We need a new bench rack for our lab customers: an open rack that keeps 72 small glass tubes or round cuvettes upright and in order, 12 along and 6 deep to match their run sheets. They're using coated wire racks now, and the coating chips and the wire rusts. Think 60,000 a year. It's a cheap everyday item, so keep the cost down.

It has to take 13 x 75 and 13 x 100 mm round-bottom tubes (12.2 to 13.0 mm across, caps up to 16 mm) and 12 x 75 mm round cuvettes. A tube should drop in under its own weight. A 13 mm tube shouldn't lean more than 3 degrees, or a 12 mm cuvette more than 5. Leave at least 15 mm of a 75 mm tube showing so people can grab it. The footprint has to stay within 230 x 120 mm, and the empty rack under 150 g. A full load is 1.5 kg. People carry it by the two ends in gloves, and it shouldn't sag more than 1 mm when they do. Somebody will pick it up full by one end, and it mustn't break. Pushing a stopper home in any tube mustn't rock or tip it.

It'll live on benches, in water baths, in fridges and in freezers down to -40 C. It must stay down in a bath when empty, and water has to run out when it's lifted. Customers wipe it with 70% ethanol or dilute bleach and autoclave it empty at 121 C. Empty racks should stack without sliding about, and an empty one should survive a fall from a 0.9 m bench.

The designer's answer:

**What 72 tubes ask of the rack**

A full load is 1.5 kg, or 15 N. With about 1.2 N for the rack, two hands lift 16 N, 8 N at each end. That is light. The harder demands are guiding 72 tubes closely, draining, and staying under 150 g at a low price.

**Three open tiers in one piece**

1. **An open frame, not a block.** A block of 202 x 103 x 58 mm with 72 bores, 13.5 mm wide and 54 mm deep, keeps about 650 cm³ of plastic. That is over 0.7 kg, and its wells hold water. Separate plates on posts would be light, but they add joints that trap dirt and must be assembled 60,000 times a year. I choose one moulding with a top grid, a middle tier and a base.

2. **A middle tier, because the base cannot stop lengthwise lean.** The base needs long slots for drainage, and a tube's round bottom can slide about 2.5 mm each way along one. With only the top grid above it, a 13 mm tube could lean about 3.4 degrees, over the limit. Bars a third of the way up stop that. At half height they would still let the slimmest tubes, 12.2 mm across, lean 3.7 degrees.

3. **A 16.5 mm pitch.** Caps of 16 mm set the minimum, and this leaves 0.5 mm between upright caps. A 17 mm pitch adds 6 mm of length, which with the lips makes 232 mm, over the 230 mm allowed. The price is that caps may touch when tubes lean.

**Making 72 passages through three tiers**

4. **Steel that leaves in six directions.** The upper mould half cores the grid openings and the lower half cores the base slots. Front and rear slides form the upper gap; left and right slides form the lower gap, apart from the shallow windows between the posts, which the front and rear slides fill. The left and right slides also shape the undersides of the lips on the end plates.

5. **Crossed bars at two heights.** A one-level grid in the middle would lock the slides, since some bars would lie across their path. So 11 upper bars run front to rear, along the upper slides. Five lower bars and two edge rails run lengthwise, along the lower slides. The two sets fuse where they cross. In the squares between them the slides meet steel to steel, which leaves the passages open.

6. **Supports only where slides allow.** In the upper gap these are the two end plates and a central spacer. In the lower gap they are four posts on the long sides and the same spacer line. The posts stand at 66 mm from the middle, directly under upper bars.

**Guiding and seating the tube**

7. **Square top openings, 13.6 mm wide.** They narrow to about 13.45 mm at the underside, which leaves a 13.0 mm tube 0.45 mm of play. Round holes of the same width would add about 8 g. The upper edges have a 0.5 mm radius as a lead-in.

8. **Bars 3.1 mm wide at the middle of the rack.** They leave 13.4 mm clear there. Half a degree of taper per side would thin a lower bar by 1.8 mm over its 101 mm half-length and open the end cells to about 15 mm. I use 0.15 degrees, which keeps the cells between bars under 14 mm. The flanks lean 5 degrees and the tier slopes 0.5 degrees, so the bars lift clear as the slides draw.

9. **Base slots of 12 x 7 mm.** The slot edges stop the tube and centre it from front to rear, and its tip sinks about 1 mm. A round 7 mm hole would be plugged by the tube. The long slot leaves about 2.5 mm open at each end for water.

**Carrying, standing and stacking**

10. **Rails deeper than the bars.** When the rack is lifted by its ends, the rails carry load from the posts outward. They are about 4.6 mm deep and 3 mm thick where the post's flare ends. If they alone carry it, with the hand at the middle of the lip, 4 N x 33 mm / 10.4 mm³ gives about 13 MPa, against a strength near 80 MPa. Posts are 6 mm wide, with a flute 1 mm deep that cores out the section.

11. **A cross-shaped spacer with gussets.** Its 2.5 mm webs tie the tiers together at the centre. One gusset runs along the middle bar and one under the grid, both along the slides' path.

12. **End plates 3.5 mm thick and 71 mm wide,** flaring into an arm at each corner. Along the top of each runs a lip, 2.8 mm thick, which stands out 12 mm for the fingers to hook under, with a 2 mm wedge under its root. Without it, and with the end tubes in, fingertips would find a ledge only about 3.7 mm deep under the middle tier. The hands would also have to press inward, and a wet glove could slip and drop 72 glass tubes.

13. **Twelve feet, 1.5 mm high.** Eight oblong feet stand near the long edges and four round ones at the ends and centre. Every tube's axis falls inside them. The rim stands 0.7 mm above the grid, so in a stack the base lies on the rim below and each foot enters an opening by 0.8 mm.

**A plastic that sinks and stands steam**

14. **Polypropylene with 30% glass.** Plain polypropylene floats. Acetal sinks, but bleach attacks it and it costs more. The filled grade, at 1.13 g/cm³, sinks and bears steam, ethanol and dilute bleach. About 108 cm³ x 1.13 gives 122 g.

**Making it**

- Injection moulding in a single-cavity hardened mould. Even at a minute a shot, 60,000 racks take 1,000 hours a year.
- Main walls are roughly 2 to 3.6 mm.
- The grid's underside, the middle tier, the base's top and the lips' undersides slope 0.5 degrees to release the slides. Openings and slots have 1.5 degrees.
- The rack shrinks onto the end slides at the rails, so the rails' inner faces keep the full 0.5 degrees.
- Bar crossings stay sharp, since a radius there would be an undercut.
- The gate goes on the base's rear edge, off the faces that stand or stack.
- Two shallow half-round marks, 3 mm wide, sit in the front rim.
- There are no bought parts.

**From mould to bag**

1. Mould the rack, draw the four slides, open the halves and eject.
2. Clip the gate and trim any flash.
3. Cool on a flat plate.
4. Check flatness, pass a gauge pin through the places, and bag. Nothing is joined.

**Check against the brief**

- 72 places, 12 x 6: met.
- Footprint within 230 x 120 mm: met, 226 x 103 mm with the lips for carrying.
- Under 150 g: met by estimate, about 122 g.
- Caps to 16 mm: met for centred, upright tubes, with 0.5 mm between them; caps of leaning tubes may touch. Whether a capped tube still drops in between them is open; if it catches, the pitch or the play must change.
- Tube drops in by its own weight: clearances allow it; to be tested.
- Lean of a 13 mm tube, 3 degrees: met as drawn, but not yet shown for moulded racks. The corner places are worst: for a tube that measures 13.0 mm, (0.29 + 0.61) mm over 36.6 mm gives 1.4 degrees. For the slimmest tubes, 12.2 mm across, (0.69 + 1.01) / 36.6 gives 2.7 degrees, or 2.8 with the 0.8 degrees possible from front to rear. That leaves about 0.15 mm for moulding error, so the tolerances must be settled with the moulder. The lean is what sets the middle tier's height: 10 mm higher, 1.70 / 26.6 would give 3.7 degrees.
- Lean of a 12 mm cuvette, 5 degrees: met. The same corner gives (0.79 + 1.11) / 36.6, or 3.0 degrees.
- 15 mm of a 75 mm tube showing: met, over 19 mm above the rim at the lowest places.
- Sag under 1 mm when full: estimated at 0.5 mm. Between end plate and post, the rails and lengthwise bars give 8 N x (33 mm)³ / (3 x 6,000 MPa x 72 mm⁴), or 0.2 mm, and the base bends about 0.3 mm more between its supports. No sum backs that 0.3 mm yet, and the lips' overhang and the turning of the posts are left out, so the whole frame must be calculated; to be tested.
- Full rack held by one end: estimated at 28 MPa and 8 mm of droop, if it is held level by the lip. 16 N x 101 mm puts about 1,600 N mm into the lip, which gives 17 MPa at its root and 11 MPa in the end plate. The rails and lengthwise bars take about 850 N mm of this, and 850 x 2.4 mm / 72 mm⁴ gives the 28 MPa. That is about a third of the plastic's strength, but it leaves out the sharp corners where the end plates meet the rails and bars. Until the peak stress there is worked out, it isn't shown that the rack won't break. It also droops visibly; to be tested.
- Carrying in gloves: the lips give the fingers 12 mm to hook under; to be tested, with wet gloves too.
- Stoppers pressed home: met for tipping under a push straight down, since every tube's axis falls inside the feet. Rocking also depends on how flat the rack comes out of the mould; to be tested.
- Stays down in a bath: met, by density: 1.13 g/cm³ against about 1.0 for water.
- Drainage: open paths at every slot; to be tested.
- Stacking: met, though 0.8 mm of engagement resists sliding, not a hard knock.
- Ethanol and bleach: polypropylene resists both, but repeated cleaning and autoclaving isn't shown for this grade; samples must be soaked and cycled.
- 121 C: to be tested, with nothing stacked on a hot rack.
- -40 C and the 0.9 m fall: to be tested. Polypropylene is less tough when cold, and the sharp crossings are where a crack would start. The lips stand out and may land first, so the falls must include landings on them.
- Low cost: one shot and no assembly, but a mould with four slides; not costed, so prices for mould and piece are needed before the tool is ordered.

The bars' 0.15 degree taper is the main moulding risk. Their channels need polishing along the draw, and the first shots must be checked for drag marks. Beside the rails, the cells nearest the corners open to about 14.4 mm from front to rear. The base slot does the centring in that direction.

design.py (build123d, millimetres) builds the pieces and their assembly, and ends with product, the parts list, where each made piece names the folder of its shop programs. Its other words: bodies: what moves as one, the first standing still; order: each copy with the way it comes from, and how far; carries: the load of its use; yearly: how many are made in a year; spec: the ratings, loads, sizes and flows of such a product.

FILE: design.py
"""One-piece moulded rack for 72 round cuvettes or test tubes: top grid, crossed bars and slotted base."""
from math import radians, tan

from build123d import *


LENGTH, WIDTH, HEIGHT = 202, 103, 58
COLUMNS, ROWS, PITCH = 12, 6, 16.5
CORNER, EDGE, FLARE = 2, 0.5, 3  # radii: upright corners, eased edges, feet of posts, roots of gussets
DRAFT, HOLE_DRAFT = 0.5, 1.5  # degrees: along the long cores, and in the holes

# Top grid
OPENING, OPENING_R = 13.6, 1.5  # standard hole for 13x75 and 13x100 tubes: 13.2 to 14
GRID_TOP, GRID_T, RIM_W = 57.3, 2.8, 3  # the grid is thickest along its middle
MARK_D, MARK_DEPTH = 3, 0.3  # shallow marks in the front rim, over the posts

# Middle tier: the bars frame the same standard hole, 13.4 to 14 clear
TIER_Z = 19.7  # the upper bars lie on the lower bars here
BAR_W = 3.1  # at the middle of the rack
BAR_TAPER, BAR_FLANK = 0.15, 5  # degrees: nearly even bars, whose leaning flanks lift out of the slides' channels
UPPER_H, LOWER_H, NOSE_R, NOSE_BACK = 2.8, 2.5, 1.5, 0.2
RAIL_W = 3.6  # at the middle; the rails shrink onto the end slides, and taper by the full draft
RAIL_UNDER = 15.3

# End plates, posts and central spacer
PLATE_W, PLATE_T, PLATE_R = 71, 3.5, 5
ARM_TOP, ARM_UNDER, ARM_DRAFT = 23, 52.5, 2
LIP, LIP_ROOT = 12, 2  # how far a lip stands out for the fingers, and the wedge under its root
POST_X, POST_W, POST_R = 4 * PITCH, 6, 5
FLUTE_L, FLUTE_R, FLUTE_DEPTH = 11.5, 2.2, 1
SPACER_W, SPACER_ROOT, RIB_T = 5, 0.8, 2.5
SPACER_R, BLEND = 2, 0.1  # radii where the spacer meets bars and grid, and how far they run into them
GUSSET_REACH, GUSSET_ROOT, GUSSET_TIP = 30, 3, 1.5  # on the middle bar
RIB_REACH, RIB_ROOT, RIB_TIP = 45, 4, 0.5  # gusset under the grid

# Base
BASE_T = 2.2  # at the ends
SLOT_L, SLOT_W = 12, 7  # seats a tube's round bottom, and drains
FOOT_H, FOOT_L, FOOT_W, FOOT_DRAFT = 1.5, 10, 2.5, 5  # in a stack, each foot enters an opening below
FOOT_XS, FOOT_Y = (3.5 * PITCH, 92), 46.5  # oblong feet by the posts and at the corners
STUD_XS, STUD_Y = (PITCH / 2, 96), 3  # round feet by the spacer and at the ends

SLOPE = tan(radians(DRAFT))
X_END, Y_SIDE = LENGTH / 2, WIDTH / 2
GRID_UNDER = GRID_TOP - GRID_T
IN_GRID = GRID_TOP - GRID_T / 2  # the uprights end here
RIM_UNDER = GRID_UNDER + Y_SIDE * SLOPE
BASE_TOP = FOOT_H + BASE_T
BASE_CROWN = BASE_TOP + X_END * SLOPE
GRID_SECTION = [(0, GRID_UNDER), (Y_SIDE, RIM_UNDER), (Y_SIDE, GRID_TOP), (0, GRID_TOP)]
BASE_SECTION = [(0, FOOT_H), (X_END, FOOT_H), (X_END, BASE_TOP), (0, BASE_CROWN)]
PLACES = [((i + 0.5) * PITCH, (j + 0.5) * PITCH) for i in range(COLUMNS // 2) for j in range(ROWS // 2)]
# The middle tier rises to the ends and falls to the sides by the draft
TIER = Plane((0, 0, TIER_Z), x_dir=(1, 0, SLOPE), z_dir=(-SLOPE, SLOPE, 1))


def top_grid():
    """A quarter of the top grid, and its raised rim."""
    with BuildPart() as opening:
        with BuildSketch(Plane.XY.offset(GRID_TOP)):
            RectangleRounded(OPENING, OPENING, OPENING_R)
        extrude(amount=-2 * GRID_T)
        draft(opening.faces().filter_by(Axis.Z, reverse=True), Plane.XY.offset(GRID_TOP), -HOLE_DRAFT)
    with BuildPart() as rim:
        with BuildSketch(Plane.XY.offset(HEIGHT)):
            RectangleRounded(LENGTH, WIDTH, CORNER)
            RectangleRounded(LENGTH - 2 * RIM_W, WIDTH - 2 * RIM_W, OPENING_R, mode=Mode.SUBTRACT)
        extrude(amount=-GRID_T)
        fillet(rim.edges().group_by(Axis.Z)[-1], EDGE)
    with BuildPart() as grid:
        with BuildSketch(Plane.YZ):
            Polygon(*GRID_SECTION, align=None)
        extrude(amount=X_END)
        with Locations(*PLACES):
            add(opening.part, mode=Mode.SUBTRACT)
        fillet(grid.faces().sort_by(Axis.Z)[-1].inner_wires().edges(), EDGE)  # lead-ins
        add(rim.part)
    return grid.part


def end_plate():
    """Half of an end plate, which flares into an arm above and below."""
    waist = PLATE_W / 2
    rise = (Y_SIDE - waist) * tan(radians(ARM_DRAFT))
    with BuildPart() as plate:
        with BuildSketch(Plane.YZ.offset(X_END)) as outline:
            Polygon((0, RAIL_UNDER), (Y_SIDE, RAIL_UNDER), (Y_SIDE, ARM_TOP), (waist, ARM_TOP + rise),
                    (waist, ARM_UNDER - rise), (Y_SIDE, ARM_UNDER), (Y_SIDE, IN_GRID), (0, IN_GRID), align=None)
            fillet(outline.vertices().group_by(Axis.X)[1], PLATE_R)
        extrude(amount=-PLATE_T)
        draft(plate.faces().sort_by(Axis.X)[0], Plane.ZX, DRAFT)
        fillet(plate.edges().filter_by(GeomType.LINE, reverse=True), EDGE)
        split(bisect_by=TIER)
    return plate.part


def lip():
    """Half of the lip along the top of an end plate, with a wedge under its root."""
    root, tip = X_END - LIP_ROOT, X_END + LIP
    with BuildPart() as ledge:
        with BuildSketch(Plane.XZ):
            Polygon((root, GRID_UNDER), (tip, GRID_UNDER + (tip - root) * SLOPE), (tip, GRID_TOP), (root, GRID_TOP),
                    align=None)
        extrude(amount=-PLATE_W / 2)
        fillet(ledge.edges().filter_by(Axis.Z).group_by(Axis.X)[-1].group_by(Axis.Y)[-1], PLATE_R)
        fillet(ledge.edges().filter_by(GeomType.LINE, reverse=True), EDGE)
        with BuildSketch(Plane.XZ):
            Polygon((root, GRID_UNDER - 2 * LIP_ROOT), (X_END + 2 * LIP_ROOT, GRID_UNDER + LIP_ROOT),
                    (root, GRID_UNDER + LIP_ROOT), align=None)
        extrude(amount=PLATE_R - PLATE_W / 2)
    return ledge.part


def bar(height, reach):
    """A bar with leaning flanks and a rounded back, which tapers along +Y to a round nose."""
    with BuildPart() as part:
        Box(BAR_W, 2 * reach, height, align=(Align.CENTER, Align.CENTER, Align.MIN))
        draft(part.faces().filter_by(Axis.X), Plane.ZX, BAR_TAPER)
        draft([part.faces().sort_by(Axis.X)[side] for side in (0, -1)], Plane.XY, BAR_FLANK)
        fillet(part.edges().group_by(Axis.Y)[-1].sort_by(Axis.Z)[-1], NOSE_R)
        fillet(part.edges().group_by(Axis.Z)[-1].sort_by(SortBy.LENGTH)[-2:], EDGE)
    return part.part


def base_frame():
    """A quarter of the slotted base, with its fluted post and edge rail."""
    with BuildPart() as slot:
        with BuildSketch(Plane.XY.offset(FOOT_H)):
            SlotOverall(SLOT_L, SLOT_W)
        extrude(amount=2 * BASE_T, taper=HOLE_DRAFT)
    with BuildPart() as flute:
        with BuildSketch(Plane.XZ):
            SlotOverall(FLUTE_L, 2 * FLUTE_R, rotation=90)
            split(bisect_by=Plane.YZ)
        revolve()
    with BuildPart() as frame:
        # Rail and post
        with BuildSketch(Plane.XZ.offset(-Y_SIDE)) as side:
            Polygon(*BASE_SECTION, align=None)
            with Locations((0, RAIL_UNDER)):
                Rectangle(X_END, ARM_TOP - RAIL_UNDER, align=Align.MIN)
            with Locations((POST_X, FOOT_H)):
                Rectangle(POST_W, RAIL_UNDER, align=(Align.CENTER, Align.MIN))
            at_post = (Axis.X, POST_X - POST_W, POST_X + POST_W)
            fillet(side.vertices().filter_by_position(*at_post).sort_by(Axis.Y)[-2:], POST_R)
            fillet(side.vertices().filter_by_position(*at_post).sort_by(Axis.Y)[:2], FLARE)
        extrude(amount=RAIL_W)
        draft(frame.faces().sort_by(Axis.Y)[0], Plane.YZ, DRAFT)
        split(bisect_by=TIER, keep=Keep.BOTTOM)

        # Base plate, and the eased edges all round
        with BuildSketch(Plane.XZ):
            Polygon(*BASE_SECTION, align=None)
        extrude(amount=-Y_SIDE)
        fillet(frame.edges().filter_by(Axis.Z).group_by(Axis.X)[-1].group_by(Axis.Y)[-1], CORNER)
        outer = frame.faces().sort_by(Axis.Y)[-1].edges().filter_by(Axis.Z, reverse=True)
        fillet(outer.sort_by(Axis.Z)[:-1], EDGE)

        with Locations(*PLACES):
            add(slot.part, mode=Mode.SUBTRACT)
        with Locations((POST_X, Y_SIDE + FLUTE_R - FLUTE_DEPTH, (BASE_TOP + RAIL_UNDER) / 2)):
            add(flute.part, mode=Mode.SUBTRACT)
    return frame.part


def spacer():
    """A quarter of the cross-shaped central upright, with gussets on the middle bar and under the grid."""
    half, in_bar, bar_top = SPACER_W / 2, TIER_Z + BLEND, TIER_Z + UPPER_H
    with BuildPart() as cross:
        # Web from front to rear
        with BuildSketch(Plane.YZ) as web:
            Polygon((0, BASE_TOP), (half, BASE_TOP), (half, in_bar), (GUSSET_REACH, in_bar),
                    (GUSSET_REACH, bar_top + GUSSET_TIP), (half, bar_top + GUSSET_ROOT),
                    (half, GRID_UNDER - RIB_ROOT), (RIB_REACH, GRID_UNDER - RIB_TIP),
                    (RIB_REACH, IN_GRID), (0, IN_GRID), align=None)
            fillet(web.vertices().group_by(Axis.X)[1].sort_by(Axis.Y)[-2:], FLARE)
            fillet(web.vertices().group_by(Axis.X)[1].sort_by(Axis.Y)[1], SPACER_R)
            fillet(web.vertices().sort_by_distance((GUSSET_REACH, bar_top))[0], NOSE_R)
        extrude(amount=RIB_T / 2)
        draft(cross.faces().sort_by(Axis.X)[-1], Plane.ZX, DRAFT)

        # Lengthwise web, between two windows with round corners
        with BuildSketch(Plane.XZ):
            with Locations((0, BASE_TOP)):
                Rectangle(half + SPACER_R, IN_GRID - BASE_TOP, align=Align.MIN)
            for low, high in ((0, TIER_Z - LOWER_H), (TIER_Z, GRID_UNDER)):
                with Locations((half, low - BLEND)):
                    RectangleRounded(PITCH, high - low + 2 * BLEND, SPACER_R, align=Align.MIN, mode=Mode.SUBTRACT)
        extrude(amount=-RIB_T / 2)
    return cross.part


def make_rack():
    with BuildPart() as rack:
        # Base, uprights and top grid
        add([base_frame(), spacer()])
        fillet([edge for edge in rack.edges() if (edge.center() - (0, 0, BASE_CROWN)).length < SPACER_W], SPACER_ROOT)
        add([end_plate(), top_grid()])

        # Upper bars run from front to rear; lower bars run lengthwise and end flush with the plates
        with Locations(*[TIER * Pos(i * PITCH, 0) for i in range(COLUMNS // 2)]):
            add(bar(UPPER_H, Y_SIDE - NOSE_BACK))
        with Locations(*[TIER * Pos(0, j * PITCH) for j in range(ROWS // 2)]):
            add(bar(LOWER_H, X_END + 2 * NOSE_R), rotation=(180, 0, -90))

        # Trim the quarter to the outline, add the lip, and mirror it twice
        with BuildSketch() as outline:
            Rectangle(X_END, Y_SIDE, align=Align.MIN)
            fillet(outline.vertices().sort_by_distance((0, 0))[-1], CORNER)
        extrude(amount=HEIGHT, mode=Mode.INTERSECT)
        add(lip())
        mirror(about=Plane.YZ)
        mirror(about=Plane.XZ)

        # Feet
        with BuildSketch(Plane.XY.offset(FOOT_H)):
            for x in FOOT_XS:
                with GridLocations(2 * x, 2 * FOOT_Y, 2, 2):
                    SlotOverall(FOOT_L, FOOT_W)
            for x in STUD_XS:
                with Locations((-x, STUD_Y), (x, -STUD_Y)):
                    Circle(FOOT_W / 2)
        extrude(amount=-FOOT_H, taper=FOOT_DRAFT)

        # Marks in the front rim
        with BuildSketch(Plane.XZ.offset(Y_SIDE)):
            with Locations((-POST_X, RIM_UNDER), (POST_X, RIM_UNDER)):
                Circle(MARK_D / 2)
        extrude(amount=-MARK_DEPTH, mode=Mode.SUBTRACT)
    return rack.part


if __name__ == "__main__":
    assembly = Compound(children=[
        Location((0, 0, 0)) * make_rack(),  # Rack-1
    ])

TUBE_N, RACK_N, LOAD_N = 0.15, 1.2, 15  # weights: one filled tube, the empty rack, the heaviest full load
TUBE_TRAVEL, LIFT = 55, 100
TUBE_AT = [PITCH / 2, -(ROWS - 1) * PITCH / 2, HEIGHT]
LIP_AT = [X_END + LIP / 2, 0, GRID_UNDER]

product = {
    "name": "Cuvette and test tube rack, 72 places",  # for round cuvettes of 12 x 75; square ones are too short
    "yearly": 60000,
    # Glass-filled polypropylene takes steam and bleach, and sinks in a water bath
    "pieces": {"Rack": {"folder": "rack", "material": "PP-GF30", "finish": "white plastic"}},
    "bodies": {"rack": ["Rack-1"]},
    "order": [{"put": ["Rack-1"]}],
    "carries": [{"on": ["Rack-1"], "newtons": LOAD_N}],  # the tubes stand on the base, in its 72 slots
    "spec": {
        "size": [LENGTH + 2 * LIP, WIDTH, HEIGHT],
        "grams": 122,
        "mates": [["Rack-1", "13x100 hole"]],
        "wetted": ["Rack-1"],  # by bath water and cleaning; the sample stays in its tube
        "meets": ["water", "ethanol", "bleach", "autoclave"],
        "range_c": [-40, 121],  # freezer to autoclave
        "celsius": [-40, 121],
        "drop_mm": 900,  # off a bench, empty
        "acts": [
            {"act": "set down", "mate": "bench", "from": LIFT, "to": 0, "grip": "Rack-1", "at": LIP_AT,
             "by": ["weight"], "curve": [[LIFT, -RACK_N], [1, -RACK_N], [0, 0]], "source": "worked"},
            {"act": "tube into hole", "mate": "13x100", "from": TUBE_TRAVEL, "to": 0, "at": TUBE_AT, "hold": "Rack-1",
             "by": ["weight"], "curve": [[TUBE_TRAVEL, -TUBE_N], [1, -TUBE_N], [0, 0]], "source": "worked"},
            {"act": "tube from hole", "mate": "13x100", "from": 0, "to": TUBE_TRAVEL, "at": TUBE_AT, "hold": "Rack-1",
             "by": ["weight"], "curve": [[0, 0], [1, TUBE_N], [TUBE_TRAVEL, TUBE_N]], "source": "worked"},
            {"act": "lift", "mate": "bench", "from": 0, "to": LIFT, "grip": "Rack-1", "at": LIP_AT,
             "by": ["weight"], "curve": [[0, 0], [1, RACK_N], [LIFT, RACK_N]], "source": "worked"},
            {"act": "carry it full", "mate": "bench", "from": 0, "to": LIFT, "grip": "Rack-1", "at": LIP_AT,
             "by": ["weight", "72 filled tubes"],  # the force is that of both hands, one under each lip
             "curve": [[0, 0], [1, RACK_N + LOAD_N], [LIFT, RACK_N + LOAD_N]], "source": "worked"},
        ],
    },
}
